**Hand-over after the customer visit: unmanned six-wheeled firefighting vehicle**

The customer is a small special-vehicle builder that sells to fire brigades, one order at a time, about 20 a year. Brigades want to send water into burning halls and tunnels where crews can't go, with an operator outside. It is a premium product: reliability comes before price, and each brigade will ask for its own fittings.

**Getting there**
- At most 3.8 m long, 2.1 m wide, 2.2 m high in any pose, and 2600 kg.
- Turns round in a 4.5 m passage.
- 250 mm clear under the body at rest.
- 40 km/h on the road, 50% climbs, 30% side slopes with the jet running sideways.
- 40 km of soft ground plus four hours at the fire, without refuelling or charging.
- Nails, glass and hot debris must not strand it.

**Water**
- A fire engine feeds it at up to 12 bar through a 65 mm fire hose coupling. It drags 100 m of charged hose; allow 5 kN.
- The monitor delivers 2250 L/min at 8 bar, as jet or fog, with 1.6 kN of recoil. It aims 80° to each side, 10° down and 65° up.
- The monitor sits on a DN65 PN16 flange, so that brigades can change it.
- A firefighter behind the vehicle can pull out a 25 m hand line.

**Surviving**
- It works close to flames, in smoke and hot air, and must keep its own body cool.
- The operator must see through smoke.
- Electrical equipment to IP65.
- A stop button on the vehicle halts it and shuts off the jet.
- If it dies inside, crews must be able to tow it out from either end.

**Service**
- Wheels fit five M14 studs on 114.3 mm, as in the customer's workshop.
- Electrical units can be changed without dismantling the vehicle.

**Design reasoning**

**What the brief loads**

At 2600 kg each wheel carries 2600 × 9.81 / 6 = 4.25 kN. Two cases size the drive:
- A 50% climb needs 11.4 kN, or 11.4 × 0.38 / 6 = 0.72 kN m at each wheel.
- Turning on the spot drags the four outer wheels sideways. With 0.8 grip that is 4 × 4.25 × 0.8 × 1 m = 13.6 kN m. Over a 1.57 m track and three wheels a side, it takes about 1100 N m per wheel.

**Moving over rubble**

1. **Six driven wheels, steered by speed difference.** Four wheels would need 1080 N m each on the climb. Steered wheels would need wider arches and still couldn't turn in the passage so simply. Axles stand 1000 mm apart.

2. **Battery drive.** An engine needs clean air, which a burning hall lacks. Forty kilometres at 8% rolling drag take 23 kWh, or 30 kWh at 75% efficiency. Four hours at 2 kW add 8 kWh. Eight modules of 6.9 kWh give 55 kWh at about 350 V.

3. **A motor in each hub.** Two central motors with chains would have to share the 830 mm wide tub with battery packs that take 742 mm of it. Each water-cooled motor gives 76 N m, 130 at peak. A 10:1 planetary gear makes that 720 and 1230 N m at the wheel after losses, within the gear's 1500. At 3500 rpm the 760 mm tyre runs at 50 km/h. Sideways scrub puts 3.4 kN × 0.38 m = 1.3 kN m on the hub, hence a double-row angular bearing, 3212.

4. **Trailing arms.** Rigid wheels would hang free on rubble. A 340 mm arm gives 70 mm up and 88 mm down, and turns on two tapered roller bearings on a 42CrMo4 stub. The arm is A356. A 12 mm pad and two ribs back the 5 mm S355 tub wall. The lower damper bolt, M20, is tightened to 350 N m: 350 / (0.17 × 0.02) = about 100 kN of clamp, steel on steel.

5. **Airless tyres.** Air tyres fail on nails and heat. A TPU web hangs the wheel in two 0.5 mm spring-steel hoops with 8 mm of rubber between them.

6. **Spring-applied brakes.** A hydraulic unit holds them off electrically, so lost power stops the vehicle. Each gives 1300 N m, more than the drive's 1230 N m peak at the wheel. A key valve at the rear releases them for towing and keeps the drive dead until it is shut. Four shackles sit on 20 mm lugs.

**Water from tail to nozzle**

7. **A straight line on the deck.** Coupling, strainer, manifold, main valve and monitor follow each other in 76 × 3 mm stainless pipe. At 12 bar its hoop stress is 1.2 × 35 / 3 = 14 MPa. An anchor with four M10 screws takes the hose's drag into the hull. Spray and hand line branch off ahead of the main valve, so they keep running when the stop button shuts off the jet.

8. **A nozzle that fires through both axes.** The gooseneck swings out and back, so the recoil has no lever on either aiming drive. At 8 bar water leaves at 40 m/s, so 0.0375 m³/s needs 940 mm². The ring round the baffle is about 1000 mm², and the baffle can be screwed in or out to trim it. A sliding sleeve changes jet to fog.

9. **Pan bearings 86 mm apart.** The jet passes 194 mm above the upper one, which loads them with 3.6 and 5.2 kN. At the tilt swivel's 32 mm spacing they would take 9.7 and 11.3 kN. A self-locking worm, 42:1, needs no brake: 3 N m × 42 × 0.4 = 50 N m, at 24°/s.

10. **A reel inside the housing.** Four layers of seven turns hold about 28 m of hose. A motor winds it in; a clutch lets it run out by hand.

**Heat, smoke and wiring**

11. **Wet outside, lined inside.** Two rails carry 24 nozzles of 4.5 L/min, 108 L/min in all. Felt blankets, 20 mm thick and filled with aerogel, line the nose, deck and housing.

12. **Two ways to lose heat.** A radiator serves separate drive and pack loops. When the air is hotter than the coolant, the loops bypass it and heat fire water instead.

13. **Cameras on a pan-and-tilt head.** Long-wave and short-wave infrared cameras share one box; a daylight camera has the other. The roof is sunk where the boxes swing over it.

14. **Lines through the tub wall.** Each hub gets a phase cable, a resolver cable, two coolant hoses and a brake hose through one clamping frame, with a loop for the arm's travel. Monitor cables pass the pedestal in grommets, because cut plate edges would chafe them.

**Making twenty a year**

- Hull, housing and pedestal: S235 and S355 sheet, laser-cut, folded and welded, so a customer's opening costs only a changed cutting file. The tub sides are in two lengths to fit the laser.
- Arms and wheels, 120 of each: sand-cast, then machined. That number pays for patterns; it asks for draft, and for stock on machined faces.
- Gooseneck and outlet elbow: sand-cast round cores, for their curved waterways.
- Motor cases, hubs, stubs and shafts: turned. Swivel housings: milled.
- Guard and spray rails: tube and box section, sawn or bent.
- Tyre webs and treads: moulded. This is dear tooling for 120 tyres a year, accepted for a tyre that needs no air.
- Bought: motors, gears, dampers, battery modules, inverters, valves, cameras and servos.

**Assembly and service**

1. Press in the clinch nuts, weld the hull and paint it.
2. Build each drive from the motor case outward and bolt it to its arm. Fit stubs, arms, dampers and wheels.
3. Fit lamps and driving cameras. Close both packs on the bench, lower them in and screw them down from under the belly.
4. Add radiator, shelves, inverters and deck, then the power box through its opening.
5. Mount reel, water line, control box, spray rails, housing, pedestal, camera head, monitor and guard. Connect cables and hoses as each area is reached.

With a side panel off, four 414 × 250 mm floor openings pass the power box, inverters and charger. A hatch in the front hood opens over the computer and 24 V battery.

**Check against the brief**

| Target | Verdict |
|---|---|
| Size | Met: about 3.36 m long, 1.88 m wide over the rail brackets, 1.98 m high with the nozzle fully raised, 2.07 m with the suspension at full droop too |
| 2600 kg | Estimated at 2250 to 2350 kg; to be weighed |
| 4.5 m passage | Met for room: sweeps about 3.84 m. On dry tarmac the turn takes 1100 of the 1230 N m peak at each wheel; how long the motors stand that is to be tested |
| 250 mm under the body | Met: about 300 mm under the shackles, 332 mm under the belly screws. The hubs hang to 261 mm |
| 40 km/h | Met: geared for 50 |
| 50% climb | Met in torque for short climbs on firm ground: 0.72 kN m at full mass, before rolling drag, is already the rated value. With the hose's 5 kN as well it takes 1.04 kN m, which only the peak covers. Grip and motor heat to be tested |
| 30% side slope with jet | Met for tipping: even with the suspension leaned to its stops, that would need a centre of gravity over 1.6 m up. Side grip to be tested |
| Range and duty | About 38 of 55 kWh; to be tested |
| Nails, glass, hot debris | No air to lose; tyre life in heat to be tested |
| 2250 L/min at 8 bar | The ring's 1000 mm² is enough only if its flow coefficient reaches 0.94; to be measured, and the baffle trimmed to suit. The 60 mm waterway runs at 13 m/s; whether 12 bar at the inlet covers the losses is to be tested |
| Aiming | Met: ±90°, 15° down, 80° up |
| Recoil and hose drag | Load paths provided; to be proof-loaded |
| Hand line | Met: about 28 m |
| Body cooling, view in smoke | To be tested |
| Operator outside | Video and command radio provided; its reach into halls and tunnels is to be tested. What the vehicle does when the link drops must be settled before release |
| IP65 | Sealed for it, but the inverters, coolant pump, brake unit, radio, reel motor, spray valve, head servos, the monitor's aiming motors and the valve and nozzle actuators have no IP rating in their specifications yet and must be ordered to IP65; to be tested. The housing only sheds water |
| Stop and towing | Stop button at the rear and shackles at both ends provided, but the brakes' key valve is only at the rear. The nose needs a second one, with its own switch in the contactors' circuit; to be tested |
| Flange and studs | Met for the studs. The flange has the DN65 PN16 bolt circle, but four bolts, where steel flanges to EN 1092-1 normally have eight. The monitor seat needs eight M16 threads, set astride the centre line, and the foot's holes turned to match |
| Changing units | Met for power box, inverters, charger, computer and 24 V battery. Missed for both packs, the radiator with its fans, the radio, the coolant pump, the cooler and the brake unit, which need the deck off. All but the packs need openings, to be worked out round the water line and the housing's rear wall. Question to the customer: may the packs stay under the deck? |
| Cost | Not costed |

**Weak spots I accept**

- Above about 1050 N m, wheel torque drives an arm to its stop. A hard launch, an emergency stop or a spot turn on dry tarmac at full mass can do it. The lost travel I accept; what the damper and its pins then carry has to be worked out before release.
- The brake disc has 0.30 mm to its caliper, less than the parts' scatter; the pistons take up the rest.

**Weak spots to cure**

- Both camera axes have no purpose-made hard stops, only limits from absolute encoders. If one fails, the head could tear its cables and lose the view through smoke, so it needs a stop at each end of both axes.
- The monitor's pan and tilt have no such stops either. An encoder fault could turn the jet on the crew behind, so the monitor needs stops on both axes that hold its motors.
- Both lifting eyes are at the front, so a crane needs a cradle to lift the whole vehicle. Slung without one it could fall. It needs two more eyes, with backing, behind the housing, all four sized for 2600 kg on one diagonal pair, and a spreader that keeps the slings off the housing.

**To do next**

None of these changes is in the model below yet.

1. Draw in those for towing, flange, jet, camera head and lifting. All five hold up release.
2. Ask the customer about the packs, then lay out the openings; hull, deck and housing wait for them.

design.py (build123d, millimetres) builds the pieces and their assembly, and ends with product, the parts list, where each made piece names the folder of its shop programs. Its other words: bodies: what moves as one, the first standing still; joins: how the copies of a body hold; joints: a tree, each at 0 in the pose drawn; stops: copies that meet at the end of a range; loops: pins that close a linkage; couples: gears, screws, belts and cables; rolls: how it runs on the floor; springs: their two ends; cables: drawn only; order: each copy with the way it comes from, and how far; show: about six seconds of the product at work; along: threaded on before the wire is fixed; yearly: how many are made in a year; spec: the ratings, loads, sizes and flows of such a product; drives: what moves each axis; tools: tool points with their payload. Part 1 of 8:

FILE: design.py
"""Unmanned six-wheeled firefighting vehicle. The nose points to -y, the left side is +x, the middle axle stands over the origin."""

from collections import defaultdict
from functools import cache
from math import acos, asin, atan2, cos, degrees, hypot, pi, radians, sin, sqrt, tan
from typing import NamedTuple

from build123d import *


# The right side is the left side's mirror image
# Materials and finishes. 42CrMo4 is bought quenched and tempered, and A356 is cast and aged to T6
S235, S355, CRMO, INOX = "mild steel S235", "structural steel S355", "alloy steel 42CrMo4", "stainless steel 304"
ALU, ALU_SHEET, ALU_CAST = "aluminium 6061-T6", "aluminium 5052-H32", "aluminium A356"
ORANGE, RED, WHITE, GREY = "#f5381a paint", "#d8201c paint", "#f2f2ee paint", "#73777c paint"
DARK, BLACK, RUBBER, HARD_BLACK = "#3c3d42 paint", "#161618 paint", "black rubber", "black hard anodised"

# Metric screws: pitch, clearance hole, key size, and the heads of ISO 4762 and ISO 7380. From M10 they are of class 10.9; below it, cap screws are stainless and button screws black.
# Threads without a lock nut get locking compound, which also seals those in a wet wall
PITCH = {3: 0.5, 4: 0.7, 5: 0.8, 6: 1, 8: 1.25, 10: 1.5, 12: 1.75, 14: 2, 16: 2, 20: 2.5, 24: 3}
CLEAR = {3: 3.4, 4: 4.5, 5: 5.5, 6: 6.6, 8: 9, 10: 11, 12: 13.5, 14: 16, 16: 18, 20: 22}
CAP_HEAD = {3: (5.5, 2.5), 4: (7, 3), 5: (8.5, 4), 6: (10, 5), 8: (13, 6), 10: (16, 8), 12: (18, 10), 14: (21, 12), 16: (24, 14), 20: (30, 17)}
BUTTON_HEAD = {4: (7.6, 2.2, 2.5), 5: (9.5, 2.75, 3), 6: (10.5, 3.3, 4), 8: (14, 4.4, 5)}
NUT, LOCK_NUT_H = {6: (10, 5.2), 8: (13, 6.8), 10: (16, 8.4), 14: (21, 12.8), 20: (30, 18)}, {6: 7, 14: 17, 20: 24}
CLINCH = {4: (5.4, 7.9, 2), 5: (6.4, 8.7, 2), 6: (8.7, 11, 4)}  # hardened self-clinching nuts, which bear the screw's full load: hole, body, height
PANEL_NUT = {10: (1, 14, 4), 16: (1, 20, 5), 22: (1.5, 27, 6), 24: (1.5, 30, 6), 32: (1.5, 41, 6)}  # pitch, across flats, height
LEAD_IN = 0.5

# Flat gaskets: the sheet, and the gap that it is squeezed to
GASKET_T, GASKET_GAP = 2, 1.6
SPONGE_T, SPONGE_GAP = 3, 2  # closed-cell silicone sponge, under the deck and the hull's covers. Lamps, cameras and panel units are bedded in sealant

# Fits, on the diameter: bearing seats (N7) and journals (k5), a keyed rotor, a shrunk stator, a seal's rubber jacket, the gap for retaining compound, and a ring that slides
SEAT_GRIP, JOURNAL_GRIP, ROTOR_GRIP, STATOR_GRIP, SEAL_GRIP, BOND_GAP, SLIDE_GAP = 0.02, 0.01, 0.04, 0.1, 0.2, 0.04, 0.02

# Hull. Its sizes run to the inner face of the plating. Spray that gets in runs out through the belly
SKIN, BELLY_T, TUB_T, FRAME_T, PAD_T = 3, 4, 5, 4, 12
TUB_X, BELLY_Z, WELL_Z = 415, 340, 885
SIDE_X, BELT_Z, DECK_X, DECK_Z, LEDGE_X = 867, 955, 660, 1112, 540
NOSE_Y, NOSE_X, NOSE_TOP, KNEE_Z, NOSE_SLOPE, CHEEK_Z = -1717, 575, 928, 680, 35, 527
CORNER_Y, WELL_FRONT_Y, DECK_FRONT, DECK_REAR, LEDGE = -1290, -1563, -1160, 1350, 70
FLANK_END, TAIL_Y, TAIL_X, BELLY_REAR, SKIRT_Z = 1370, 1500, 700, 1330, 750
FRAME_YS = (-1060, -60, 940)
SEAM_Y = FRAME_YS[1]  # the sides are welded from two lengths, to fit the laser
FLOOR_RAIL, FLOOR_RAIL_X, FLOOR_RAIL_ENDS, EARTH_Y = (20, 30), 280, (-1440, 1300), -1078
RIB_T, RIB_DEPTH, RIB_OFF, GUSSET_DOWNS = 6, 60, 76, (215, 340)
BELLY_DRAIN, BOSS_SPIGOT, BOSS_D = 12, 34, 48
DECK_PLATE_X, DECK_PLATE_ENDS = 615, (-1140, 1330)
DECK_TOP, DECK_SPACER = DECK_Z + 2 * SKIN + SPONGE_GAP, (10.5, 20)
EYE_AT, EYE_THREAD, EYE_PAD_T = (577, -1010), 24, 8

# Axles and wheel arches
AXLE_YS, AXLE_Z = (-1000, 0, 1000), 380
ARCH = [(-675, 710), (-425, 710), (-210, 845), (230, 845), (325, 710)]  # the lip, from the axle
LIP_X, LIP_H, FLARE_H, FLARE_FOOT_Z, FLARE_SET = 897, 14, 41, 684, 2.1

# Fittings on the body: across and height on their panel
LAMP_SLOT, LAMP_TAIL = [(52, 850), (462, 862), (488, 922), (52, 908)], [(357, 852), (466, 855), (498, 929), (355, 925)]
POCKET, POCKET_ON, LIGHT_BAR, LIGHT_BAR_SHIFT = (308, 76, 50), (197, 883), (165, 22, 30), 38
BROW_ON, BROW_FACE, BROW_BASE, BROW_H, BROW_T = (216, 799), (160, 68), (-98, 172, 92), 16, 2
STEREO_WINDOW, STEREO_FRAME, STEREO_HOLES = (100, 44), (142, 66, 3), (124, 46)
SPEAKER_ON, SPEAKER_D, SPEAKER_PCD, GRILLE_D, GRILLE_T = (153, 663), 90, 138, 112, 1.5
HATCH, HATCH_ON, HATCH_PANEL = (176, 118, 10), (-524, 820), (160, 76)
SIDE_POD, SIDE_POD_ONS, BULLET_THREAD = (140, 56, 30), ((170, 921), (1050, 921)), 24
SIDE_POD_HOLLOW, NOSE_BOX_HOLLOW, POCKET_T = 20, 15, 2
NOSE_BOX_HOLE, CHIN_HOLE = (130, 60), (240, 100)
NOSE_CAMERA_Z, NOSE_BULLET_ON, HEAD_LAMP_ON, HEAD_LAMP_WINDOW = 852, (-122, 836), (490, 798), (40, 60)
NOSE_BOX, NOSE_BOX_Z, CHIN_COVER, CHIN_COVER_ON = (180, 110, 20), 750, (300, 160), (0, -115)
NOSE_PLATE, NOSE_PLATE_X, MOUNT_X, MOUNT_YS = (290, 86, 2), -44, 719, (-838, -220, -189, 340, 390)
HOOD_HATCH, HOOD_HATCH_Y, HOOD_HATCH_LAP, COAMING = (620, 320), -1380, 28, (38, 8)  # the opening over the buffer battery and the computer, and its rim's width and height
PANEL_UNIT, PANEL_UNIT_XS = (76, 50, 70), {"Master switch": 540, "Tow valve": -200, "Service plug": -340}  # in the rear hood, beside the hoses' paths
RADIATOR, RADIATOR_Z, AIR_SLOT, AIR_SLOT_XS, INTAKE_DOWN = (630, 230, 110), 815, (12, 180), range(-252, 253, 24), 135
RADIATOR_CORE, FAN_D, FAN_XS, FAN_DROP, RADIATOR_PORT_X = (570, 186), 164, (-175, 0, 175), 8, 295
DUCT_T, DUCT_BORE, DUCT_FLANGE, DUCT_BACK_Y, DUCT_MOUTH, DUCT_MOUTH_H, DUCT_SEAL = 2, (520, 190), (580, 244, 5), 1302, (560, 204), 170, (8, 5)

# Front guard
POST, POST_X, POST_Y, POST_TOP, HORN = (60, 50, 3, 5), 420, -1805, 958, (95, 20)
LEG_GAP, LEG_END_Z, BAR_D, RUNG_D, GUARD_WALL = 62, 325, 40, 30, 3
BAR_DOWNS, RUNG_DOWNS, WING_X, WING_DOWNS, WING_BEND = (40, 215, 415), (150, 255), 710, (40, 365), 70
STAY_ZS, STAY_T, FOOT, UPPER_FOOT_ON, LOWER_FOOT_ON = (742, 854), 4, (100, 108, 6), (385, 798), (408, -290)
FOOT_SCREW_X, NUT_PLATE = -30, (30, 86, 12)
SPACER, RUNG_REACH = (40, 40, 4, 6), WING_X - POST_X - POST[0] / 2
TOW_X, TOW_PIN, TOW_PIN_D, TOW_T = 345, (-1670, 415), 25, 20

# Spray rails, along the belt line
RAIL_D, RAIL_WALL, RAIL_BEND, RAIL_X, RAIL_Z, RAIL_FRONT = 32, 3, 64, 912, 984, (-1763, 905)
BRACKET_YS, FRONT_BRACKET_X, RAIL_FEED_Y = (-1160, 10, 1290), 270, -152
SPRAY_YS = (-980, -700, -420, 250, 560, 870, 1160)
NOSE_SPRAYS = ((225, 50), (345, 150), (480, 50))  # x, and degrees from upright toward the nose
SOCKET_HOLE, SOCKET_H, SOCKET_TAIL, SPRAY_HOLE, SPRAY_BOSS_H = 18, 26, 32, 14, 6

# Trailing arms. In their frame z runs outward from the arm's outer face and x from the wheel to the pivot
ARM_X, ARM_L, ARM_ANGLE, ARM_RANGE = 594, 340, 14, (-16, 12)
ARM_EYE_R, ARM_BOSS_R, ARM_H, ARM_WEB, ARM_WALL, ARM_BOSS_H, ARM_DRAFT = 104, 63, 56, 19, 9, 112, 1.5
ARM_NECK, ARM_STOCK, CLAMP_HOLE, CASE_SPOT_D = 40, 2, 9, 21
ARM_RAW_XS = (164, 274)  # along this stretch the outer face stays as cast
PIVOT_BEARING, PIVOT_BEARING_ZS, PIVOT_SEAL, PIVOT_CAP_PCD = (55, 90, 23), (-102, -27), (65, 90, 8), 106
PIVOT_RACE, PIVOT_SHOULDER_D, DAMPER_BOSS_D, DAMPER_BOSS_Z = (86, 74), 82, 60, -60
STUB_FLANGE, STUB_PILOT, STUB_PCD, STUB_THREAD = (140, 16), 60, 110, 50
ENTRY, ENTRY_AT, ENTRY_T = (170, 64), (230, 720), 15
ENTRY_HOLES = {"phases": (0, 16), "resolver": (-24, 7), "coolant in": (-48, 12), "coolant out": (48, 12), "brake": (24, 6)}

# Coil-over dampers. z runs from the upper eye to the lower
DAMPER_X, DAMPER_ON_ARM, DAMPER_TOP, DAMPER_EYE, DAMPER_TUBE = 480, 140, (-150, 815), (28, 48, 36), (56, 250)
COIL_WIRE, COIL_D, COIL_TURNS, COIL_ZS, COIL_FREE = 15, 96, 9, (90, 350), 316
PIN_SPIGOT, PIN_COLLAR, PIN_THREAD, PIN_UNDERCUT = 40, (60, 6), (20, 30), 7.5
DAMPER_SLEEVE, DAMPER_SLEEVE_GRIP, DAMPER_SLEEVE_COLLAR, DAMPER_BOLT, DAMPER_BOLT_BORE, DAMPER_SWING = 32, 0.05, 40, (20, 170), 20.5, 50

# Hub drives, in the arm's frame. The gears run in grease, and the faces from case to hub carrier get flange sealant
CASE_D, CASE_FLOOR, CASE_TOP, CASE_SPIGOT, CASE_PCD, TIE_PCD = 228, 20, 127, 110, 160, 206
STATOR, STACK_ZS, END_TURNS, ROTOR_BORE = (124, 186), (37, 107), 13, 50  # the end turns stand 4 from the case's floor and from the end shield
CHANNEL, JACKET_ZS, JACKET_WALL, JACKET_RING_ZS, PORT_Z = (216, 40, 88), (22, 106), 5, (31, 97), 76
PORT_ANGLES = (60, 170)  # upward from the arm's line, so that no hose hangs under the hub
REAR_BEARING, FRONT_BEARING, SHAFT_SEAL, RESOLVER = (35, 72, 17), (40, 80, 18), (40, 55, 8), (20, 52, 16)
REAR_BEARING_Z, FRONT_BEARING_Z = 3, 115
SHIELD_ZS, RING_TOP, RING_BORE, SUN_D, GEAR_RATIO, SUN_HEX = (124, 146), 182, 180, 20, 10, 14
CARRIER_FLANGE, CARRIER_TOP, BRACKET_T = 200, 248, 8
HUB_BEARING, HUB_BEARING_Z, HUB_SEAL, SPLINE = (60, 110, 36.5), 202, (75, 95, 8), (8, 36, 42, 7)
KEY_DEPTH, SUN_HEX_DEPTH, SPLINE_END = 5.5, 20, 257
HUB_FLANGE, DISC, DISC_ZS = (142, 253, 263), 320, (228, 240)
GLAND_AT, GLAND_THREAD, GLAND_D = (-75, 0), 25, 29
MOTOR_SOCKET, MOTOR_SOCKET_Z, MOTOR_SOCKET_RISE, MOTOR_PLUG_THREAD, MOTOR_PLUG_ZS = (44, 19), 82, 12, 40, (30, 45, 110)
SMALL_GLAND_THREAD, RESOLVER_GLAND_X, RESOLVER_LID_T = 12, -21, 8

# Wheels and airless tyres, in the arm's frame
STUD_PCD, STUD_D, HUB_PILOT, WHEEL_SEAT, WHEEL_FACE, WHEEL_BOSS_D = 114.3, 14, 67, 268, 290, 166
RIM_D, RIM_BORE, TYRE_ZS, TYRE_D = 406, 378, (76, 306), 760
SPOKE_W, SPOKE_GAP, SPOKE_T, NUT_WELL, WHEEL_BOSS_STOCK = 25, 30, 20, (32, 10), 5
WEB_D, WEB_BAND, WEB_WALL, WEB_KNEES, WEB_CELLS = 704, 8, 6, (292, 302), 48
BAND_T, SHEAR_T, BOND_LINE = 0.5, 8, 0.2
SHEAR_BORE = WEB_D + 4 * BOND_LINE + 2 * BAND_T
TREAD_BORE, TREAD_BASE_D, TREAD_PITCHES, SHOULDER = SHEAR_BORE + 2 * (SHEAR_T + 2 * BOND_LINE + BAND_T), 736, 24, 16
WHEEL_TURNS = (-14, 12, -3)

# Housing and pedestal, to the inner face of the sheet
HOUSE_X, HOUSE_FRONT, HOUSE_REAR, EAVE_Z, ROOF_Z, ROOF_X, ROOF_BREAK = 577, -365, 1100, 1688, 1719, 545, 915
TUBE, HOUSE_POST, POST_YS, POST_ROWS, TIE_YS = (30, 30, 3, 0), (30, 50, 5, 7), (-350, 775, 1075), (1200, 1345, 1490), (-170, 1000)
SEAM_ROWS = (1165, 1222)  # two more pairs of screws at the foot of the seam between side and rear panel
SILL_WALL, BEARER_YS, LINING_Y, LINING_W = 5, (-980, -780, -580, -380, 370, 612), 502, 176
CHEEK_SIDE, CHEEK_TIP, CHEEK_RISE = (-665, 1326), (505, -750, 1333), 49
LAMP_BOX_X, AMBER_WINDOW, AMBER_ON_SIDE, AMBER_ON_FRONT = 335, (84, 78), (-584, 1276), (440, 1268)
DOOR, DOOR_ON, HINGE_ZS, LATCH_X, LATCH_THREAD = (210, 136, 2), (-201, 1580), (-39, 39), 61, 22
DOOR_OPENING, DOOR_SWING, KEEPER, TONGUE = (-98, 95), 120, (26, 132, 5), (45, 19, 4)
PANE, PANE_ON, PULL_POCKET, PULL_ON, PULL_RING_X = (152, 262, 3), (479, 1480), (146, 66, 36), (410, 1250), 30
LUG_YS, SOCKET_ON, SNORKEL_Y, SNORKEL_D, SNORKEL_HEAD, SNORKEL_TOP = (-318, 730), (975, 1180), 835, 56, (64, 130), 1425
FEED_ONS = {"from the valve": (135, 1292), "to the cheek": (-523, 1168), "to the rail": (-440, 1140)}
HOSE_OFF, HOSE_KNEE_Y, SNORKEL_WALL, LINING_T = 52, -170, 2, 20
CHEEK_PIPE, CHEEK_PIPE_LEG = (18, 2), 15
PEDESTAL_X, PEDESTAL_NOSE, PEDESTAL_Z, RAMP_YS, PLATFORM_Z, PEDESTAL_T = 146, (68, -1122, -1045), 1241, (-810, -572), 1541, 4
MONITOR_CABLE_HOLE_D = 24
BEACON_AT, ANTENNA_ON, STOP_ON = (480, -322), (560, 1300), (-400, 1500)
REAR_COVER, REAR_COVER_ON, ROOF_VENT_AT = (282, 174, 1.5), (938, 1572), (520, -85)
RAMP_COVER, RAMP_COVER_UP, PEDESTAL_MOUNTS = (274, 300), 178, ((-850, 1224), (-816, 1224))
RECESS_X, RECESS_Y, RECESS_Z, TAIL_CAMERA_Z = 248, -222, 1676, 1600  # the roof is sunk where the camera boxes swing over it

# Water line and hose reel
PIPE_D, PIPE_WALL, PIPE_Z, ELBOW_R, MONITOR_Y = 76, 3, 1180, 64, -910
VALVE_YS, STRAINER_YS, INLET_Y, STAND_YS, BRANCH_YS = (-230, -60), (780, 1020), 1410, (-300, 762), (20, 150, 690)
ANCHOR, ANCHOR_YS, ANCHOR_SCREW_Y, ANCHOR_NUT_X = (290, 6), (1220, 1330), 1305, 95
FLANGE_D, FLANGE_PCD, SEAT_T = 185, 145, 27  # DN65 PN16
FEED_D, FEED_L, FEED_RING_Z, FEED_CLIP_Z, SEAT_RECESS = 75, 28.5, 11, 20, 95
REEL_AT, REEL_D, REEL_XS, REEL_STAND_XS, DRUM_D, REEL_SHAFT, REEL_SHAFT_XS = (520, 1400), 540, (110, 390), (80, 440), 200, (40, 26), (-6, 500)
REEL_STAND_T, REEL_BEARING, REEL_BEARING_RING, REEL_BEARING_SCREW = 5, (100, 36), (49.2, 51.2), 8  # UCFL208: housing across and high; ring width and overall height; set screws from its end
REEL_HOSE_D, REEL_RISER, REEL_KEY, REEL_KEY_X, REEL_KEY_DEPTH, HOSE_EXIT_Z = 31, (22, 28), (12, 8, 50), 40, 5, 1190
FAIRLEAD, FAIRLEAD_GAP, REWIND_ON, NOZZLE_Y, CLIP_D = (276, 124, 36), (220, 42), (450, 1330), 1236, 70
HARNESS_HOLES = [(-470, -200, 70), (-95, -470, 40), (-100, 1050, 40)]  # through the deck: x, y, diameter
HAND_HOLE, HAND_HOLE_ON, COVER_LAP = (240, 130), (-400, 1194), 22  # in the deck, over the coolant's fillers
SERVICE_HOLE, SERVICE_X, SERVICE_YS = (414, 250), 307, (-210, 130, 795)  # in the housing's floor: over the power box and the front inverters, the middle ones, and the rear ones with the charger

# Monitor. A swivel's z runs along its spigot from the shoulder, and its worm lies along y
WATERWAY, NECK_D, PAN_Z, TILT_Z, TILT_X, TILT_POSE = 60, 72, 1440, 1625, 47, 5
TILT_WORM_LEAN = 15
PAN_RANGE, TILT_RANGE, SLEEVE_TRAVEL = (-90, 90), (-20, 75), 25
SWIVEL_BEARING, SWIVEL_BEARING_ZS, SWIVEL_D, SWIVEL_ZS, SWIVEL_PCD, SPIGOT_L = (70, 90, 10), (4, 36), 110, (1, 49), 100, 62
PAN_BEARING_Z, SPIGOT_TAIL, CIRCLIP_ROOM, PILOT_ZS, FOOT_DS = 90, 16, 86, (40, 55), (104, 80)  # the pan swivel's second bearing stands low, in the foot
MODULE, WHEEL_TEETH, WORM_D, WORM_Z, WORM_HALF, BACKLASH, BOSS_X = 2, 42, 22.4, 25, 19, 0.2, 74
WHEEL_WIDTH, WORM_NECK, WORM_FLAT, WORM_BEARING, KNOB = 18, (16.5, 32), (5, 12), (12, 28, 8), (22, 12)
RISER_BENDS, RISER_START_Z, OUTLET_BEND, NOZZLE_FLANGE, NOZZLE_PCD = (45, 48), 1462, 44, (92, 62, 72), 81
SHOULDER_D, JUNCTION_BOX, JUNCTION_X = 77, (64, 70, 58), 52
RISER_FLANGE_BACK, RISER_FILLET, RISER_STRAIGHT, FLANGE_DRAFT = 67, 10, 72, 0.18  # leave 8 of wall behind the seal's bore
BARREL_D, BARREL_END, LUG_AT, SLEEVE_ZS, SLEEVE_D, BUMPER_D, ACTUATOR_DROP = 70, 315, 168, (232, 346), 100, 118, 70
SPIDER_T, BARREL_LUG_T, SLEEVE_LUG_T, STEM_L = 12, 8, 5, 265

# Camera head
HEAD_Y, HEAD_BASE_SIZE, HEAD_FOOT, HEAD_TILT_Z = -510, (240, 220, 12), (150, 71), 1825
HEAD_PAN_RANGE, HEAD_TILT_RANGE = (-90, 90), (-30, 60)
SERVO, SERVO_OUT, SERVO_PCDS, HEAD_SHAFT, HEAD_BEARING = (100, 60), (64, 76), (80, 50), (35, 14), (35, 47, 7)
HEAD_HALF, CHEEK_T, COVER_T, COVER_BEND, BOX_X, BOX_L, BOX_WALL, BEZEL_T = 93, 12, 2, 30, 110, 184, 8, 10
HEAD_OUTLINE = [(-60, 1633), (-90, 1715), (-90, 1835), (-72, 1892), (84, 1892), (84, 1715), (60, 1633)]
BOX_RADIUS, LENS_THREAD, WINDOW_SEAT = 4, (30, 1.5), (52, 4)
LARGE_BOX, SMALL_BOX, LARGE_LENSES = (148, 170, -12), (102, 106, 18), (-34, 39)  # width, height, and the middle above the tilt axis

# Battery, electronics and cooling
PACK_YS, TRAY, TRAY_FLANGE, LID_T, COLD_PLATE = (-560, 440), (670, 926, 130), 36, 10, (650, 920, 8)
END_BAR, SKID, PACK_SCREW_YS, POST_D, POST_H, VENT_THREAD, VENT_X, VENT_Z = (25, 12), (40, 20, 900), (-430, -230, 230, 430), 16, 70, 32, 285, 685
CELL_MODULE, MODULE_YS, TERMINAL_X, COOLANT_X = (590, 225, 108), (-345, -115, 115, 345), 240, 313
INVERTER, INVERTER_X, INVERTER_YS = (200, 250, 90), 115, (-260, 230, 740)
POWER_BOX, POWER_BEAM, BEAM_PAD, BEAM_PAD_X, CONVERTER, CONVERTER_Y = (380, 200, 150), (25, 20, 1050), (40, 12), 510, (400, 140, 90), 485
PACK_FUSE, PACK_FUSE_X, PACK_FUSE_BOLTS, BUSBAR, TERMINAL_FUSE = (30, 50), -315, 76, (24, 3), (30, 28)
HEADER_TANK, HEADER_TANK_ON, TANK_STAND, TANK_STAND_Z = (180, 110, 100), (-410, HAND_HOLE_ON[1]), (120, 90, 4), 960
SHELF, SHELF_YS, SHELF_HOLES = (620, 330, 10), (-1260, 1130), (-120, 120)
BUFFER, COMPUTER, RADIO, COOLER, PUMP, BRAKE_UNIT = (170, 240, 170), (260, 240, 100), (120, 160, 60), (190, 240, 190), (110, 200, 100), (120, 240, 200)
CONTROL_BOX, CONTROL_ON, BOARD, BOARD_HOLES, BOARD_Z = (204, 144, 42), (-300, -200), (170, 110, 1.6), (160, 100), 12
CONTROL_FLOOR, BOARD_RADIUS, CONTROL_LID_T, MODULE_RECESS = 4, 3, 8, 8
CONTROL_PORTS = {name: (-62.5 + 25 * (k % 6), 45 if k < 6 else -45) for k, name in enumerate(
    ("supply", "bus", "contactors", "stop", "reel", "spray", "lamps", "head", "pan", "tilt", "nozzle", "valve"))}


# ---------------------------------------------------------------- places

X, Y, Z = Vector(1, 0, 0), Vector(0, 1, 0), Vector(0, 0, 1)
HERE = Location()
CUT = Mode.SUBTRACT


def at(origin, z=Z, x=None):
    """A place by its origin, its z direction and, if it matters, its x direction."""
    return Location(Plane(origin, x_dir=x, z_dir=z))


def upright(origin, out):
    """A place on a wall: z points out of the wall and y upward."""
    return at(origin, out, Z.cross(Vector(out)))


def opposite(v):
    return Vector(-Vector(v).X, Vector(v).Y, Vector(v).Z)


def both(*places, turn_over=False):
    """The places on the left side, then on the right, for a piece that is symmetric in its x (or, turned over, in its y)."""
    planes = [Plane(p) for p in places]
    return [*places, *(at(opposite(p.origin), opposite(p.z_dir), opposite(p.x_dir) * (1 if turn_over else -1)) for p in planes)]


def flipped(middle):
    """Carries a flat plate, whose middle plane is given, over to the right side."""
    return at(opposite(middle.origin), -opposite(middle.z_dir), opposite(middle.x_dir)) * Location(middle).inverse()


def spots(points, z=0):
    return [Pos(x, y, z) for x, y in points]


def grid(xs, ys, z=0):
    return spots([(x, y) for x in xs for y in ys], z)


def corners(width, height, z=0):
    return grid((-width / 2, width / 2), (-height / 2, height / 2), z)


def circle_of(count, across, z=0, start=0, down=False):
    return [Rot(0, 0, start + 360 * k / count) * Pos(across / 2, 0, z) * Rot(180 * down, 0, 0) for k in range(count)]


def on(places, local):
    """Each local place, carried to each of the places."""
    listed = lambda p: p if isinstance(p, (list, tuple)) else [p]
    return [a * b for a in listed(places) for b in listed(local)]


def point(place, *xyz):
    return (place * Pos(*xyz)).position


def way(place, v=Z):
    return point(place, *v) - place.position


class Screws(NamedTuple):
    """A row of like screws; each place is the middle of the face under a head. grip: what they clamp onto a sheet with nuts behind it."""
    d: int
    length: int
    places: list
    button: bool = False
    grip: float = 0

    def on(self, places):
        return self._replace(places=on(places, self.places))

    def within(self, place):
        return self.on(place.inverse())

    def where(self, test):
        return self._replace(places=[p for p in self.places if test(p.position)])

    def on_side(self, side):
        return self if side > 0 else self._replace(places=both(*self.places)[len(self.places):])

    def behind(self, t):
        """The places of their nuts, behind a sheet so thick."""
        return on(self.places, Pos(0, 0, -self.grip - t) * Rot(180, 0, 0))


# ---------------------------------------------------------------- features, for use inside BuildPart


def rod(d, z0, z1, places=HERE, mode=Mode.ADD):
    add([Solid.make_cylinder(d / 2, z1 - z0).moved(p) for p in on(places, Pos(0, 0, z0))], mode=mode)


def pad(sketch, z0, z1, places=HERE, mode=Mode.ADD):
    add([Solid.extrude(face, (0, 0, z1 - z0)).moved(p) for face in sketch.faces() for p in on(places, Pos(0, 0, z0))], mode=mode)


def outline(points, radius=0):
    """A face inside a polygon, with rounded corners if a radius is given."""
    face = Face(Wire.make_polygon([Vector(*p) for p in points]))
    return face.fillet_2d(radius, face.vertices()) if radius else face


def oblong(width, height, radius=0, centre=(0, 0)):
    return outline([(centre[0] + a * width / 2, centre[1] + b * height / 2) for a, b in ((-1, -1), (1, -1), (1, 1), (-1, 1))], radius)


def hexagon(across_flats):
    return outline([(across_flats / sqrt(3) * cos(k * pi / 3), across_flats / sqrt(3) * sin(k * pi / 3)) for k in range(6)])


def sector(r, start, end):
    a, m, b = ((r * cos(radians(v)), r * sin(radians(v))) for v in (start, (start + end) / 2, end))
    return Face(Wire([Edge.make_line((0, 0), a), Edge.make_three_point_arc(a, m, b), Edge.make_line(b, (0, 0))]))


def link_outline(r0, r1, length):
    """Two circles, at the origin and at x = length, and the tangents between them."""
    a = acos((r0 - r1) / length)
    p, q = (r0 * cos(a), r0 * sin(a)), (length + r1 * cos(a), r1 * sin(a))
    return Face(Wire([Edge.make_three_point_arc(p, (-r0, 0), (p[0], -p[1])), Edge.make_line((p[0], -p[1]), (q[0], -q[1])),
                      Edge.make_three_point_arc((q[0], -q[1]), (length + r1, 0), q), Edge.make_line(q, p)]))


def block(width, height, z0, z1, radius=0, places=HERE, mode=Mode.ADD):
    pad(oblong(width, height, radius), z0, z1, places, mode)


def contour(z, steps, sign, lead_in):
    """Radius and z along stepped diameters: (d, up to z), or (d, d at its end, up to z) for a cone. Open shoulders get a lead-in."""
    points = []
    for *ds, to in steps:
        points += [p for p in ((ds[0] / 2, z), (ds[-1] / 2, to)) if p not in points[-1:]]
        z = to
    done = []
    for k, (r, z) in enumerate(points):
        before, after = points[max(k - 1, 0)], points[min(k + 1, len(points) - 1)]
        clear_of = lambda others: all(sign * (r - q) > 1.5 * lead_in for q, _ in others)
        if r and lead_in and after[0] == r and after[1] - z > 2 * lead_in and before[1] == z and clear_of(points[:k]):
            done += [(r - sign * lead_in, z), (r, z + lead_in)]
        elif r and lead_in and before[0] == r and z - before[1] > 2 * lead_in and after[1] == z and clear_of(points[k + 1:]):
            done += [(r, z - lead_in), (r - sign * lead_in, z)]
        else:
            done.append((r, z))
    return done


def turn(z0, outside, inside=0, places=HERE, lead_in=LEAD_IN, mode=Mode.ADD):
    """A body of revolution from z0 upward; inside is a list of steps like outside, or one bore."""
    inside = inside if isinstance(inside, list) else [(inside, outside[-1][-1])]
    section = contour(z0, outside, 1, lead_in) + contour(z0, inside, -1, lead_in)[::-1]
    section = [p for k, p in enumerate(section) if p[0] or section[k - 1][0] or section[(k + 1) % len(section)][0]]
    solid = Solid.revolve(outline([(r, 0, z) for r, z in section]), 360, Axis.Z)
    add([solid.moved(p) for p in on(places, HERE)], mode=mode)


def clearance(*rows):
    for row in rows:
        rod(CLEAR[row.d], -row.length, 0, row.places, CUT)


def tapped(*rows):
    """Threads right through a plate."""
    for row in rows:
        rod(row.d, -row.length - 2 * PITCH[row.d] - 4, 0, row.places, CUT)


def clinched(*rows):
    """Holes for self-clinching nuts."""
    for row in rows:
        rod(CLINCH[row.d][0], -row.length, 0, row.places, CUT)


def gasket(z):
    """The faces of a flat gasket before it is squeezed, in a gap that begins at z."""
    return z + (GASKET_GAP - GASKET_T) / 2, z + (GASKET_GAP + GASKET_T) / 2


def sponge(z):
    """The same for a gasket of sponge."""
    return z + (SPONGE_GAP - SPONGE_T) / 2, z + (SPONGE_GAP + SPONGE_T) / 2


def grown(size, by):
    return size[0] + 2 * by, size[1] + 2 * by


def tapped_blind(*rows):
    """Threads that go two pitches past the screw's tip, in a hole drilled two pitches deeper."""
    for row in rows:
        thread, core = row.length + 2 * PITCH[row.d], round(row.d - PITCH[row.d] + 0.01, 1)
        hole = thread + 2 * PITCH[row.d]
        turn(-hole - 0.3 * core, [(0, core, -hole), (core, -thread), (row.d, 0)], 0, row.places, 0, CUT)


def swept(path, d, bore=0, mode=Mode.ADD):
    start = Plane(path @ 0, z_dir=path % 0)
    section = Face(Wire.make_circle(d / 2, start), [Wire.make_circle(bore / 2, start)] if bore else [])
    add(Solid.sweep(section, path), mode=mode)


def bent_line(points, radius):
    """A path through the points with every corner rounded."""
    points = [Vector(p) for p in points]
    edges, last = [], points[0]
    for before, corner, after in zip(points, points[1:], points[2:]):
        a, b = (corner - before).normalized(), (after - corner).normalized()
        back = radius * tan(radians(a.get_angle(b)) / 2)
        if (corner - a * back - last).length > 1e-6:
            edges.append(Edge.make_line(last, corner - a * back))
        edges.append(Edge.make_tangent_arc(corner - a * back, a, last := corner + b * back))
    return Wire([*edges, Edge.make_line(last, points[-1])])


def normal_of(points):
    return sum((a.cross(b) for a, b in zip(points, points[1:] + points[:1])), Vector()).normalized()


def set_back(points, k, by):
    """Moves edge k of a polygon inward, along the edges beside it."""
    n = len(points)
    inward = normal_of(points).cross(points[(k + 1) % n] - points[k]).normalized()
    for end, beside in ((k, k - 1), ((k + 1) % n, (k + 2) % n)):
        along = points[beside] - points[end]
        points[end] = points[end] + along * (by / along.dot(inward))


def fold(t, out, *facets, radius=None):
    """Folded sheet. The facets are polygons on one face of the sheet, and the metal lies toward out from the first.
    Each further facet is bent from an earlier one along its own first edge. Facets that only meet get a weld gap."""
    radius = radius or 1.5 * t
    facets = [[Vector(p) for p in facet] for facet in facets]
    edges = lambda f: list(zip(f, f[1:] + f[:1]))
    first = normal_of(facets[0])
    normals, bends = [first if first.dot(Vector(out)) > 0 else -first], []
    for c, child in enumerate(facets[1:], 1):
        a, axis = child[0], (child[1] - child[0]).normalized()
        p, k = next((p, k) for p in range(c) for k, edge in enumerate(edges(facets[p])) if all((v - a).cross(axis).length < 1e-4 for v in edge))
        start, end = edges(facets[p])[k]
        arrive, leave = (end - start).cross(normal_of(facets[p])).normalized(), normal_of(child).cross(axis)
        angle, up = radians(arrive.get_angle(leave)), 1 if leave.dot(normals[p]) > 0 else -1
        normals.append(normals[p] * cos(angle) - arrive * (up * sin(angle)))
        bends.append((p, k, c, axis, angle, up, radius + t * (up > 0), arrive))
    folds = {(p, k) for p, k, *_ in bends} | {(c, 0) for c in range(1, len(facets))}
    middles = [(f, k, (a + b) / 2) for f, facet in enumerate(facets) for k, (a, b) in enumerate(edges(facet)) if (f, k) not in folds]
    for f, k, middle in middles:
        if any(g != f and (other - middle).length < 1e-4 for g, _, other in middles):
            set_back(facets[f], k, 0.4)
    for p, k, c, _, angle, _, r, _ in bends:
        set_back(facets[p], k, r * tan(angle / 2))
        set_back(facets[c], 0, r * tan(angle / 2))
    solids = []
    for p, k, c, axis, angle, up, r, arrive in bends:
        ends = [sorted(((f, i % len(facets[f])) for i in (e, e + 1)), key=lambda v: facets[v[0]][v[1]].dot(axis)) for f, e in ((p, k), (c, 0))]
        reach = [pick(facets[f][i].dot(axis) for f, i in pair) for pick, pair in zip((max, min), zip(*ends))]
        for limit, pair in zip(reach, zip(*ends)):
            for f, i in pair:
                if abs(step := limit - facets[f][i].dot(axis)) < 0.8 and sum((f, (i - e) % len(facets[f])) in folds for e in (0, 1)) == 1:
                    facets[f][i] = facets[f][i] + axis * step
        a, b = (facets[p][k] + axis * (limit - facets[p][k].dot(axis)) for limit in reach)
        solids.append(Solid.revolve(outline([a, b, b + normals[p] * t, a + normals[p] * t]), degrees(angle), Axis(a + normals[p] * (up * r), arrive.cross(normals[p]) * up)))
    add(solids + [Solid.extrude(outline(facet), n * t) for facet, n in zip(facets, normals)])


def across(*points):
    """A polygon that is symmetric about x = 0, from its left half."""
    return [*(Vector(p) for p in points), *(opposite(p) for p in points[::-1])]


def hinged(*points):
    """The same for a facet that is bent about the edge between its first point and that point's mirror image."""
    polygon = across(*points)
    return polygon[-1:] + polygon[:-1]


# ---------------------------------------------------------------- the list of pieces, and the record of how they go together

PIECES, PLACES, BODIES = {}, defaultdict(list), defaultdict(list, hull=[])
ORDER, JOINS, JOINTS, COUPLES, DRIVES, LOOPS, STOPS, SPRINGS, CABLES = ([] for _ in range(9))
BENCHES = [ORDER]


def made(name, material, finish, **more):
    PIECES[name] = {"folder": name.lower().replace(" ", "_"), "material": material, "finish": finish, **more}
    return cache


def bought(name, what, finish=None, material=None, grams=None, **more):
    PIECES[name] = {k: v for k, v in dict(bought=what, finish=finish, material=material, grams=grams, **more).items() if v}
    return cache


def thread(d, pitch, z0, z1, male=True, place=HERE):
    return {"male": male, "d": d, "pitch": pitch, "from": point(place, 0, 0, z0), "to": point(place, 0, 0, z1)}


def threads_for(row, z0, z1):
    return [thread(row.d, PITCH[row.d], z0, z1, False, p) for p in row.places]


def copy_of(name, place, body="hull"):
    PLACES[name].append(place)
    BODIES[body].append(copy := f"{name}-{len(PLACES[name])}")
    return copy


def step(copies, toward, travel, **more):
    BENCHES[-1].append({"put": copies, **({"from": toward, "travel": travel} if travel and BENCHES[-1] else {}), **more})


def join(copy, kind, *others):
    JOINS.extend([copy, other, kind] for other in others)


def put(name, place=HERE, toward=None, travel=100, body="hull", **joins):
    """One copy, in a step of its own. It comes from the direction toward, or from the z of its place. joins: kind=copies."""
    copy = copy_of(name, place, body)
    step([copy], way(place) if toward is None else toward, travel)
    for kind, others in joins.items():
        join(copy, kind, *([others] if isinstance(others, str) else others))
    return copy


def put_all(name, places, travel, body="hull"):
    """Copies that don't touch each other, in one step for each direction."""
    ways = defaultdict(list)
    for place in places:
        ways[tuple(round(v, 5) + 0.0 for v in way(place))].append(copy_of(name, place, body))
    for toward, copies in ways.items():
        step(copies, toward, travel)
    return sum(ways.values(), [])


def put_unit(fixed, moving, place, toward, travel, bodies):
    """The two parts of a bought unit, together."""
    copies = [copy_of(name, place, body) for name, body in zip((fixed, moving), bodies)]
    step(copies, toward, travel)
    return copies


def screw(row, body="hull", travel=None, singly=False):
    size = f"M{row.d}x{row.length}"
    name = f"{'Button' if row.button else 'Cap'} screw {size}"
    finish = "zinc steel" if row.d >= 10 else "blackened steel" if row.button else "stainless steel"
    PIECES[name] = {"bought": f"{'ISO7380' if row.button else 'ISO4762'} {size}", "finish": finish}
    for places in [[p] for p in row.places] if singly else [row.places]:
        put_all(name, places, travel or row.length + 2, body)


def nuts(d, places, travel, body="hull", locking=False):
    name = f"{'Lock nut' if locking else 'Nut'} M{d}"
    PIECES.setdefault(name, {"bought": f"{'ISO7040' if locking else 'ISO4032'} M{d}", "finish": "stainless steel"})
    return put_all(name, places, travel, body)


def panel_nut(d, place, t, travel, body="hull"):
    """Behind a panel so thick, on the fitting that stands at the place."""
    pitch, _, height = PANEL_NUT[d]
    bought(f"Panel nut M{d}", f"thin panel nut M{d}x{pitch}", "stainless steel", INOX, threads=[thread(d, pitch, 0, height, False)])
    put(f"Panel nut M{d}", place * Pos(0, 0, -t) * Rot(180, 0, 0), travel=travel, body=body)


def clinch(sheet, t, *rows, body="hull"):
    """Presses the nuts for these rows of screws into the back of a sheet."""
    for row in rows:
        PIECES[f"Clinch nut M{row.d}"] = {"bought": f"CLINCH M{row.d}", "finish": "zinc steel"}
        for nut in put_all(f"Clinch nut M{row.d}", row.behind(t), 3, body):
            join(nut, "press", sheet)


def put_sheet(name, t, rows, place=HERE, toward=Z, travel=100, weld=()):
    """A sheet that gets its nuts before it is welded in."""
    begin_group()
    clinch(sheet := put(name, place), t, *rows)
    end_group(f"{sheet} with its nuts", toward, travel)
    join(sheet, "weld", *weld)
    return sheet


def begin_group():
    BENCHES.append([])


def end_group(name, toward, travel, **more):
    steps = BENCHES.pop()
    BENCHES[-1].append({"group": name, "steps": steps})
    step([f"@{name}"], toward, travel, **more)


def cable(d, finish, *points, radius=None):
    """A cable or hose along a line with rounded corners. A body's name among the points holds for the points after it."""
    line, body = [], "hull"
    for p in points:
        if isinstance(p, str):
            body = p
        else:
            line.append((body, Vector(p)))
    ways = [(b - a).normalized() for (_, a), (_, b) in zip(line, line[1:])]
    halves = [0, *(tan(radians(a.get_angle(b)) / 2) for a, b in zip(ways, ways[1:])), 0]
    room = [(b - a).length / max(halves[k] + halves[k + 1], 1e-9) for k, ((_, a), (_, b)) in enumerate(zip(line, line[1:]))]
    through = [[*line[0], ways[0]]]
    for k, (body, corner) in enumerate(line[1:-1], 1):
        back = min(radius or 3.5 * d, room[k - 1], room[k]) * halves[k]
        for p, heading in ((corner - ways[k - 1] * back, ways[k - 1]), (corner + ways[k] * back, ways[k])):
            if (p - through[-1][1]).length > 2 and (p - line[-1][1]).length > 2:
                through.append([body, p, heading])
    CABLES.append({"d": d, "finish": finish, "through": [*through, [*line[-1], ways[-1]]]})


def joint(name, on_body, moves, place, kind="hinge", axis=Z, **more):
    JOINTS.append({"name": name, "type": kind, "on": on_body, "moves": moves, "at": place.position, "axis": way(place, axis), **more})


# ---------------------------------------------------------------- where things stand

# Hull
slope_y = lambda z: NOSE_Y + (KNEE_Z - z) * tan(radians(NOSE_SLOPE))
corner_x = lambda y: NOSE_X + (y - NOSE_Y) * (SIDE_X - NOSE_X) / (CORNER_Y - NOSE_Y)
on_corner = lambda y, z: Vector(corner_x(y), y, z)
CORNER_OUT = Vector(CORNER_Y - NOSE_Y, NOSE_X - SIDE_X, 0).normalized()
CORNER = upright(Vector(NOSE_X, NOSE_Y, 0) + CORNER_OUT * SKIN, CORNER_OUT)
REAR_CORNER_OUT = Vector(TAIL_Y - FLANK_END, SIDE_X - TAIL_X, 0).normalized()
FLANK = upright((SIDE_X + SKIN, 0, 0), X)
FRONT = upright((0, NOSE_Y - BELLY_T, 0), -Y)
SLOPE_OUT = Vector(0, -cos(radians(NOSE_SLOPE)), -sin(radians(NOSE_SLOPE)))
SLOPE = upright(Vector(0, NOSE_Y, KNEE_Z) + SLOPE_OUT * BELLY_T, SLOPE_OUT)
TAIL, TAIL_OUT = upright((0, TAIL_Y + BELLY_T, 0), Y), Vector(0, KNEE_Z - BELLY_Z, BELLY_REAR - TAIL_Y).normalized()
TAIL_SLOPE = upright(Vector(0, TAIL_Y, KNEE_Z) + TAIL_OUT * BELLY_T, TAIL_OUT)


def on_facet(low, high, share, t=SKIN):
    """On the upper face of a sloping sheet, this share of the way from a low point straight up to a high one."""
    low, rise = Vector(low), Vector(high) - Vector(low)
    out = rise.cross(Z).cross(rise).normalized()
    return upright(low + rise * share + out * t, out)


SIDE_VIEW = at((0, 0, 0), X, Y)  # a sketch in y and z, extruded along x
END_VIEW = at((0, 0, 0), -Y, X)  # a sketch in x and z, extruded along -y
DECK = Pos(0, 0, DECK_TOP)
FLOOR_Z = BELLY_Z + FLOOR_RAIL[1]
DECK_SCREWS = Screws(6, 12, on(DECK, grid((-600, 600), (-1090, *range(-900, 901, 180), 1090, 1280)) + grid((-390, -180, 180, 390), (-1120, 1310))), True, SKIN + SPONGE_GAP)
EARTH_SCREWS = Screws(6, 10, grid((-FLOOR_RAIL_X, FLOOR_RAIL_X), [EARTH_Y], FLOOR_Z))
EYES = both(DECK * Pos(*EYE_AT) * Rot(0, 0, 12))


def arch_line(rise, axle=0):
    """The arch's lip, moved up and outward by rise; it ends where the next arch begins."""
    line = [Vector(y + axle, z) for y, z in [(ARCH[3][0] - AXLE_YS[2], ARCH[3][1]), *ARCH, (ARCH[1][0] + AXLE_YS[2], ARCH[1][1])]]
    ups = [Z.cross(b - a).normalized() for a, b in zip(line, line[1:])]
    return [tuple(p + (u + v) * (rise / (1 + u.dot(v))))[:2] for p, u, v in zip(line[1:], ups, ups[1:])]


def front_flare_leg():
    """The flare's first facet, which lies on the corner panel: two points on the panel, two on the lip."""
    top = Vector(SIDE_X + SKIN, CORNER_Y - FLARE_SET, ARCH[2][1] + FLARE_H)
    down = on_corner(WELL_FRONT_Y, CHEEK_Z) - on_corner(CORNER_Y, WELL_Z)
    lip = Vector(LIP_X, *arch_line(LIP_H, AXLE_YS[0])[2])
    return [top, lip, *(p + down * ((FLARE_FOOT_Z - p.Z) / down.Z) for p in (lip, top))]


# Fittings on the body
POCKET_AT = CORNER * Pos(*POCKET_ON, -SKIN) * Rot(0, 0, 2)
BROW_AT, SPEAKER_AT, HATCH_AT = CORNER * Pos(*BROW_ON), CORNER * Pos(*SPEAKER_ON), FLANK * Pos(*HATCH_ON)
SIDE_PODS = on(FLANK, spots(SIDE_POD_ONS))
NOSE_CAMERA, NOSE_BULLET, NOSE_BOX_AT = on(FRONT, spots([(0, NOSE_CAMERA_Z), NOSE_BULLET_ON, (0, NOSE_BOX_Z)]))
TAIL_CAMERA = upright((0, HOUSE_REAR + SKIN, TAIL_CAMERA_Z), Y)
STEREO_CAMERAS = [NOSE_CAMERA, *both(BROW_AT * Pos(0, 0, BROW_H + BROW_T))]
HEAD_LAMPS, CHIN_COVER_AT = both(FRONT * Pos(*HEAD_LAMP_ON)), SLOPE * Pos(*CHIN_COVER_ON)
LIGHT_BARS = both(POCKET_AT * Pos(LIGHT_BAR_SHIFT, 0, -POCKET[2]), turn_over=True)
STEREO_SCREWS = Screws(5, 12, corners(*STEREO_HOLES, 2 + STEREO_FRAME[2]), True, 2 + STEREO_FRAME[2])
SPEAKER_SCREWS = Screws(6, 16, circle_of(6, SPEAKER_PCD, 7, 90), True, 7)
HATCH_SCREWS = Screws(6, 20, grid((-76, 0, 76), (-47, 47), HATCH[2] + SKIN), True, HATCH[2] + SKIN)

SIDE_POD_SCREWS = Screws(5, 35, corners(120, 36, SIDE_POD[2]), grip=SIDE_POD[2])
HEAD_LAMP_SCREWS = Screws(4, 10, corners(54, 78, 4), True)
NOSE_BOX_SCREWS = Screws(5, 30, corners(162, 92, NOSE_BOX[2] + SPONGE_GAP), True, NOSE_BOX[2] + SPONGE_GAP)
ON_SPONGE, COVER_TOP = Pos(0, 0, SPONGE_GAP), SPONGE_GAP + SKIN
CHIN_SCREWS = Screws(6, 16, grid((-135, 0, 135), (-65, 65), COVER_TOP), True, COVER_TOP)
LIGHT_BAR_SCREWS = Screws(4, 8, grid((-92, 92), [0], 3), grip=3)
NOSE_PLATE_AT = FRONT * Pos(NOSE_PLATE_X, NOSE_CAMERA_Z)
NOSE_PLATE_SCREWS = Screws(5, 10, grid((-134, -44, 133), (-32, 32), NOSE_PLATE[2]) + spots([(-89, 32)], NOSE_PLATE[2]), True, NOSE_PLATE[2])
MOUNT_SCREWS = Screws(6, 8, [on_facet((SIDE_X, y, BELT_Z), (DECK_X, y, DECK_Z), (SIDE_X - MOUNT_X) / (SIDE_X - DECK_X)) for y in MOUNT_YS], True)  # they close the threads for accessories
HOOD_HATCH_AT = on_facet((0, NOSE_Y, NOSE_TOP), (0, DECK_FRONT, DECK_Z), (HOOD_HATCH_Y - NOSE_Y) / (DECK_FRONT - NOSE_Y))
COAMING_TOP = HOOD_HATCH_AT * Pos(0, 0, COAMING[1])
HOOD_HATCH_SCREWS = Screws(6, 12, grid(range(-325, 326, 130), (-175, 175), COVER_TOP) + grid((-325, 325), (-58, 58), COVER_TOP), True)
PANEL_UNITS = {name: on_facet((x, TAIL_Y, BELT_Z), (x, DECK_REAR, DECK_Z), 0.5) for name, x in PANEL_UNIT_XS.items()}
PANEL_SCREWS = Screws(5, 12, corners(96, 70, 5), True, 5)
RADIATOR_AT, INTAKE = TAIL * Pos(0, RADIATOR_Z, -BELLY_T - SPONGE_GAP), TAIL_SLOPE * Pos(0, -INTAKE_DOWN)
RADIATOR_SCREWS = Screws(6, 16, grid((13 - RADIATOR[0] / 2, 0, RADIATOR[0] / 2 - 13), (11 - RADIATOR[1] / 2, RADIATOR[1] / 2 - 11), BELLY_T + SPONGE_GAP), True)
RADIATOR_PORTS = {name: (s * RADIATOR_PORT_X, up) for name, s, up in (("drives out", -1, 55), ("packs out", -1, -85), ("drives in", 1, 70), ("packs in", 1, -70),
                                                                     ("fans", -1, 10), ("control", 1, 25), ("drives vent", 1, 104), ("packs vent", 1, -15))}
DUCT_FOOT, DUCT_MOUTH_AT = INTAKE * Pos(0, 0, -BELLY_T - SPONGE_GAP), RADIATOR_AT * Pos(0, -FAN_DROP, -RADIATOR[2] - DUCT_SEAL[1])
DUCT_SCREWS = Screws(5, 12, grid((-278, 278), (-60, 60), BELLY_T + SPONGE_GAP) + grid((-210, -70, 70, 210), (-111, 111), BELLY_T + SPONGE_GAP), True)
VENT_OUTLETS = [upright((TUB_X + TUB_T, y, VENT_Z), X) for y in PACK_YS]

# Guard: LEGS lies on the middle plane of its sloping part, level with the knee of the nose; y runs up the slope
LEGS = SLOPE * Pos(0, 0, LEG_GAP)
LEG_UP = way(LEGS, Y)
KNUCKLE = LEGS.position + LEG_UP * ((POST_Y - LEGS.position.Y) / LEG_UP.Y)
LEGS = upright(KNUCKLE, SLOPE_OUT)
LEG_LENGTH = round((KNUCKLE.Z - LEG_END_Z) / LEG_UP.Z)
GUARD_FEET = both(FRONT * Pos(*UPPER_FOOT_ON), SLOPE * Pos(*LOWER_FOOT_ON), turn_over=True)
FOOT_SCREWS = Screws(10, 25, grid([FOOT_SCREW_X], (-28, 28), FOOT[2]))
TOW_LUG_AT = Pos(TOW_X, *TOW_PIN)
TAIL_LUG_AT = TAIL_SLOPE * SLOPE.inverse() * Pos(-TOW_X, *TOW_PIN)

# Spray rails
RAIL_POINTS = [(200, *RAIL_FRONT), (555, *RAIL_FRONT), (648, -1728, 962), (RAIL_X, -1305, RAIL_Z), (RAIL_X, 1385, RAIL_Z), (810, 1465, RAIL_Z)]
RAIL_OFF, BRACKET_DROP = RAIL_X - SIDE_X - SKIN, 52
SIDE_BRACKETS = on(FLANK, grid(BRACKET_YS, [RAIL_Z - BRACKET_DROP]))
FRONT_BRACKET = FRONT * Pos(FRONT_BRACKET_X, RAIL_FRONT[1] - BRACKET_DROP)
BRACKET_SCREWS = Screws(6, 12, grid((-32, 32), [0], SKIN), True, SKIN)
NOSE_SCREWS = [STEREO_SCREWS.on(NOSE_CAMERA), NOSE_BOX_SCREWS.on(NOSE_BOX_AT), CHIN_SCREWS.on(CHIN_COVER_AT), BRACKET_SCREWS.on(both(FRONT_BRACKET)), NOSE_PLATE_SCREWS.on(NOSE_PLATE_AT)]
U_BOLT_AT = Pos(0, BRACKET_DROP, RAIL_OFF) * Rot(-90, 0, 0)
SPRAY_NOZZLES = [at(Vector(RAIL_X, y, RAIL_Z), Vector(0.7 * (k % 2), 0, 1), Y) for k, y in enumerate(SPRAY_YS)]
SPRAY_NOZZLES += [at(Vector(RAIL_POINTS[2]) * (1 - f) + Vector(RAIL_POINTS[3]) * f, (Vector(RAIL_POINTS[3]) - Vector(RAIL_POINTS[2])).cross(-CORNER_OUT)) for f in (0.35, 0.8)]
SPRAY_NOZZLES += [at((x, *RAIL_FRONT), Z.rotate(Axis.X, -lean), X) for x, lean in NOSE_SPRAYS]
RAIL_FEED = at((RAIL_X, RAIL_FEED_Y, RAIL_Z), (-1, 0, 1), Y)


# Running gear
def pivot_of(axle):
    return axle - ARM_L * cos(radians(ARM_ANGLE)), AXLE_Z + ARM_L * sin(radians(ARM_ANGLE))


def damper_top_of(axle):
    return axle + DAMPER_TOP[0], DAMPER_TOP[1]


def damper_foot_of(axle, swing=0):
    (y, z), lever, angle = pivot_of(axle), ARM_L - DAMPER_ON_ARM, radians(ARM_ANGLE - swing)
    return y + lever * cos(angle), z - lever * sin(angle)


damper_length = lambda swing: (Vector(damper_top_of(0)) - Vector(damper_foot_of(0, swing))).length
DAMPER_L, DROOP, BUMP = damper_length(0), damper_length(ARM_RANGE[0]) - damper_length(0), damper_length(0) - damper_length(ARM_RANGE[1])
WALL_Z = TUB_X + TUB_T - ARM_X
PIVOT = Pos(ARM_L, 0, 0)
ARM_CLAMPS = grid((190, 250), (-36, 36))
CASE_SCREWS = Screws(12, 35, circle_of(6, CASE_PCD, -ARM_WEB + 2, 30, down=True))
TIE_SCREWS = Screws(10, 100, circle_of(8, TIE_PCD, CARRIER_FLANGE + BRACKET_T, 22.5))
RESOLVER_LID_Z = -CASE_FLOOR - GASKET_GAP - RESOLVER_LID_T
RESOLVER_GLAND = Pos(RESOLVER_GLAND_X, 0, RESOLVER_LID_Z) * Rot(180, 0, 0)
LID_SCREWS = Screws(5, 20, circle_of(3, 90, RESOLVER_LID_Z, 60, down=True))
CAP_SCREWS = Screws(6, 20, circle_of(4, PIVOT_CAP_PCD, 8, 45))
STUB_SCREWS = Screws(12, 35, circle_of(6, STUB_PCD, WALL_Z + STUB_FLANGE[1]))
CALIPER_SCREWS = Screws(10, 20, [p * Rot(180, 0, 0) for p in grid([136], (-40, 40), CARRIER_FLANGE)])
UPPER_EYE_Z, LOWER_EYE_Z, EYE_ROOM = DAMPER_X - TUB_X - TUB_T, ARM_X - DAMPER_X, DAMPER_EYE[2] + 1
ENTRY_SCREWS = Screws(5, 20, corners(ENTRY[0] - 14, ENTRY[1] - 16, ENTRY_T))
entry_of = lambda axle, side=1: upright((side * (TUB_X + TUB_T), axle + ENTRY_AT[0], ENTRY_AT[1]), X * side)
JACKET_PORTS = [Rot(0, 0, a) * at((CASE_D / 2 + JACKET_WALL, 0, PORT_Z), X, Z) for a in (0, PORT_ANGLES[1] - PORT_ANGLES[0])]
GLAND = Pos(*GLAND_AT, 0) * Rot(180, 0, 0)


# Housing
WALL = upright((HOUSE_X + SKIN, 0, 0), X)
TUBE_X, SILL_Z, RAIL_TOP_Z = HOUSE_X - TUBE[0] / 2, DECK_TOP + TUBE[1] / 2, EAVE_Z - TUBE[1] / 2
SILL_FRONT, RAIL_FRONT_Y = POST_YS[0] - HOUSE_POST[1] / 2, POST_YS[0] + 5
channel_at = lambda x, front, z: at((x, front, z - TUBE[1] / 2), Y, -X)
SILL_SCREWS = Screws(6, 12, grid((-TUBE_X, TUBE_X), (-280, 130, 620, 990), DECK_TOP + SILL_WALL), grip=SILL_WALL)
POST_SCREWS = [Screws(5, 8, on(WALL, grid((end, seam), POST_ROWS) + grid([seam], SEAM_ROWS)), True) for end, seam in ((POST_YS[0] + 13, POST_YS[1] - 13), (POST_YS[2] + 13, POST_YS[1] + 13))]
EDGE_SCREWS = [Screws(5, 8, on(WALL, grid(low, [SILL_Z]) + grid(high, [RAIL_TOP_Z])), True) for low, high in (((-335, -160, 80, 293, 386, 447, 762), (60, 400)), ((788, 1088), (788, 1088)))]
LUGS = on(WALL, grid(LUG_YS, [RAIL_TOP_Z]))
LUG_SCREWS = Screws(5, 16, grid((-13, 13), [0], 6), True)
DOOR_AT, PANE_AT, PULL_AT, SOCKET_AT = on(WALL, spots([DOOR_ON, PANE_ON, PULL_ON, SOCKET_ON]))
HINGES = on(DOOR_AT, grid([-DOOR[0] / 2], HINGE_ZS))
HINGE_PIN, LATCH = at((-2.5, 0, 5.5), -Y, X), Pos(LATCH_X, 0, DOOR[2])
TONGUE_Z = -DOOR[2] - SKIN - KEEPER[2]
HINGE_SCREWS = [Screws(4, 8, spots([(-13, 0)], 2), True, 2), Screws(4, 6, spots([(24, 0)], 2 + DOOR[2]), True, 2)]
KEEPER_SCREWS = Screws(5, 8, grid([DOOR[0] / 2 + 7], (-56, 0, 56)), True)
TONGUE_SCREW = Screws(6, 12, [Pos(0, 0, TONGUE_Z - TONGUE[2]) * Rot(180, 0, 0)], True)
PANE_TOP = 2 * GASKET_GAP + PANE[2] + SKIN
PANE_SCREWS = Screws(5, 16, grid((-67, 67), (-121, 0, 121), PANE_TOP), True, PANE_TOP)
SOCKET_SCREWS = Screws(5, 10, grid((-48, 48), [0], 5), True, 5)
AMBER_LAMPS = [WALL * Pos(*AMBER_ON_SIDE, -SKIN), upright((AMBER_ON_FRONT[0], CHEEK_TIP[1], AMBER_ON_FRONT[1]), -Y)]
AMBER_SCREWS = Screws(3, 6, [p * Rot(180, 0, 0) for p in grid([0], (-47, 47), -3)])
FEEDS = on(WALL, spots(FEED_ONS.values()))
CHEEK_PIPE_SPAN = FEEDS[2].position - FEEDS[1].position
HOSE_EXIT = upright((sum(REEL_XS) / 2, HOUSE_REAR + SKIN, HOSE_EXIT_Z), Y)
SNORKEL = WALL * Pos(SNORKEL_Y, SNORKEL_TOP - SNORKEL_HEAD[0] / 2, SNORKEL_HEAD[0] / 2)
ANTENNA_AT, BEACON = DECK * Pos(*ANTENNA_ON), Pos(*BEACON_AT, ROOF_Z + SKIN)
STOP_AT = upright((STOP_ON[0], HOUSE_REAR + SKIN, STOP_ON[1]), Y)
REWIND_AT = upright((REWIND_ON[0], HOUSE_REAR + SKIN, REWIND_ON[1]), Y)
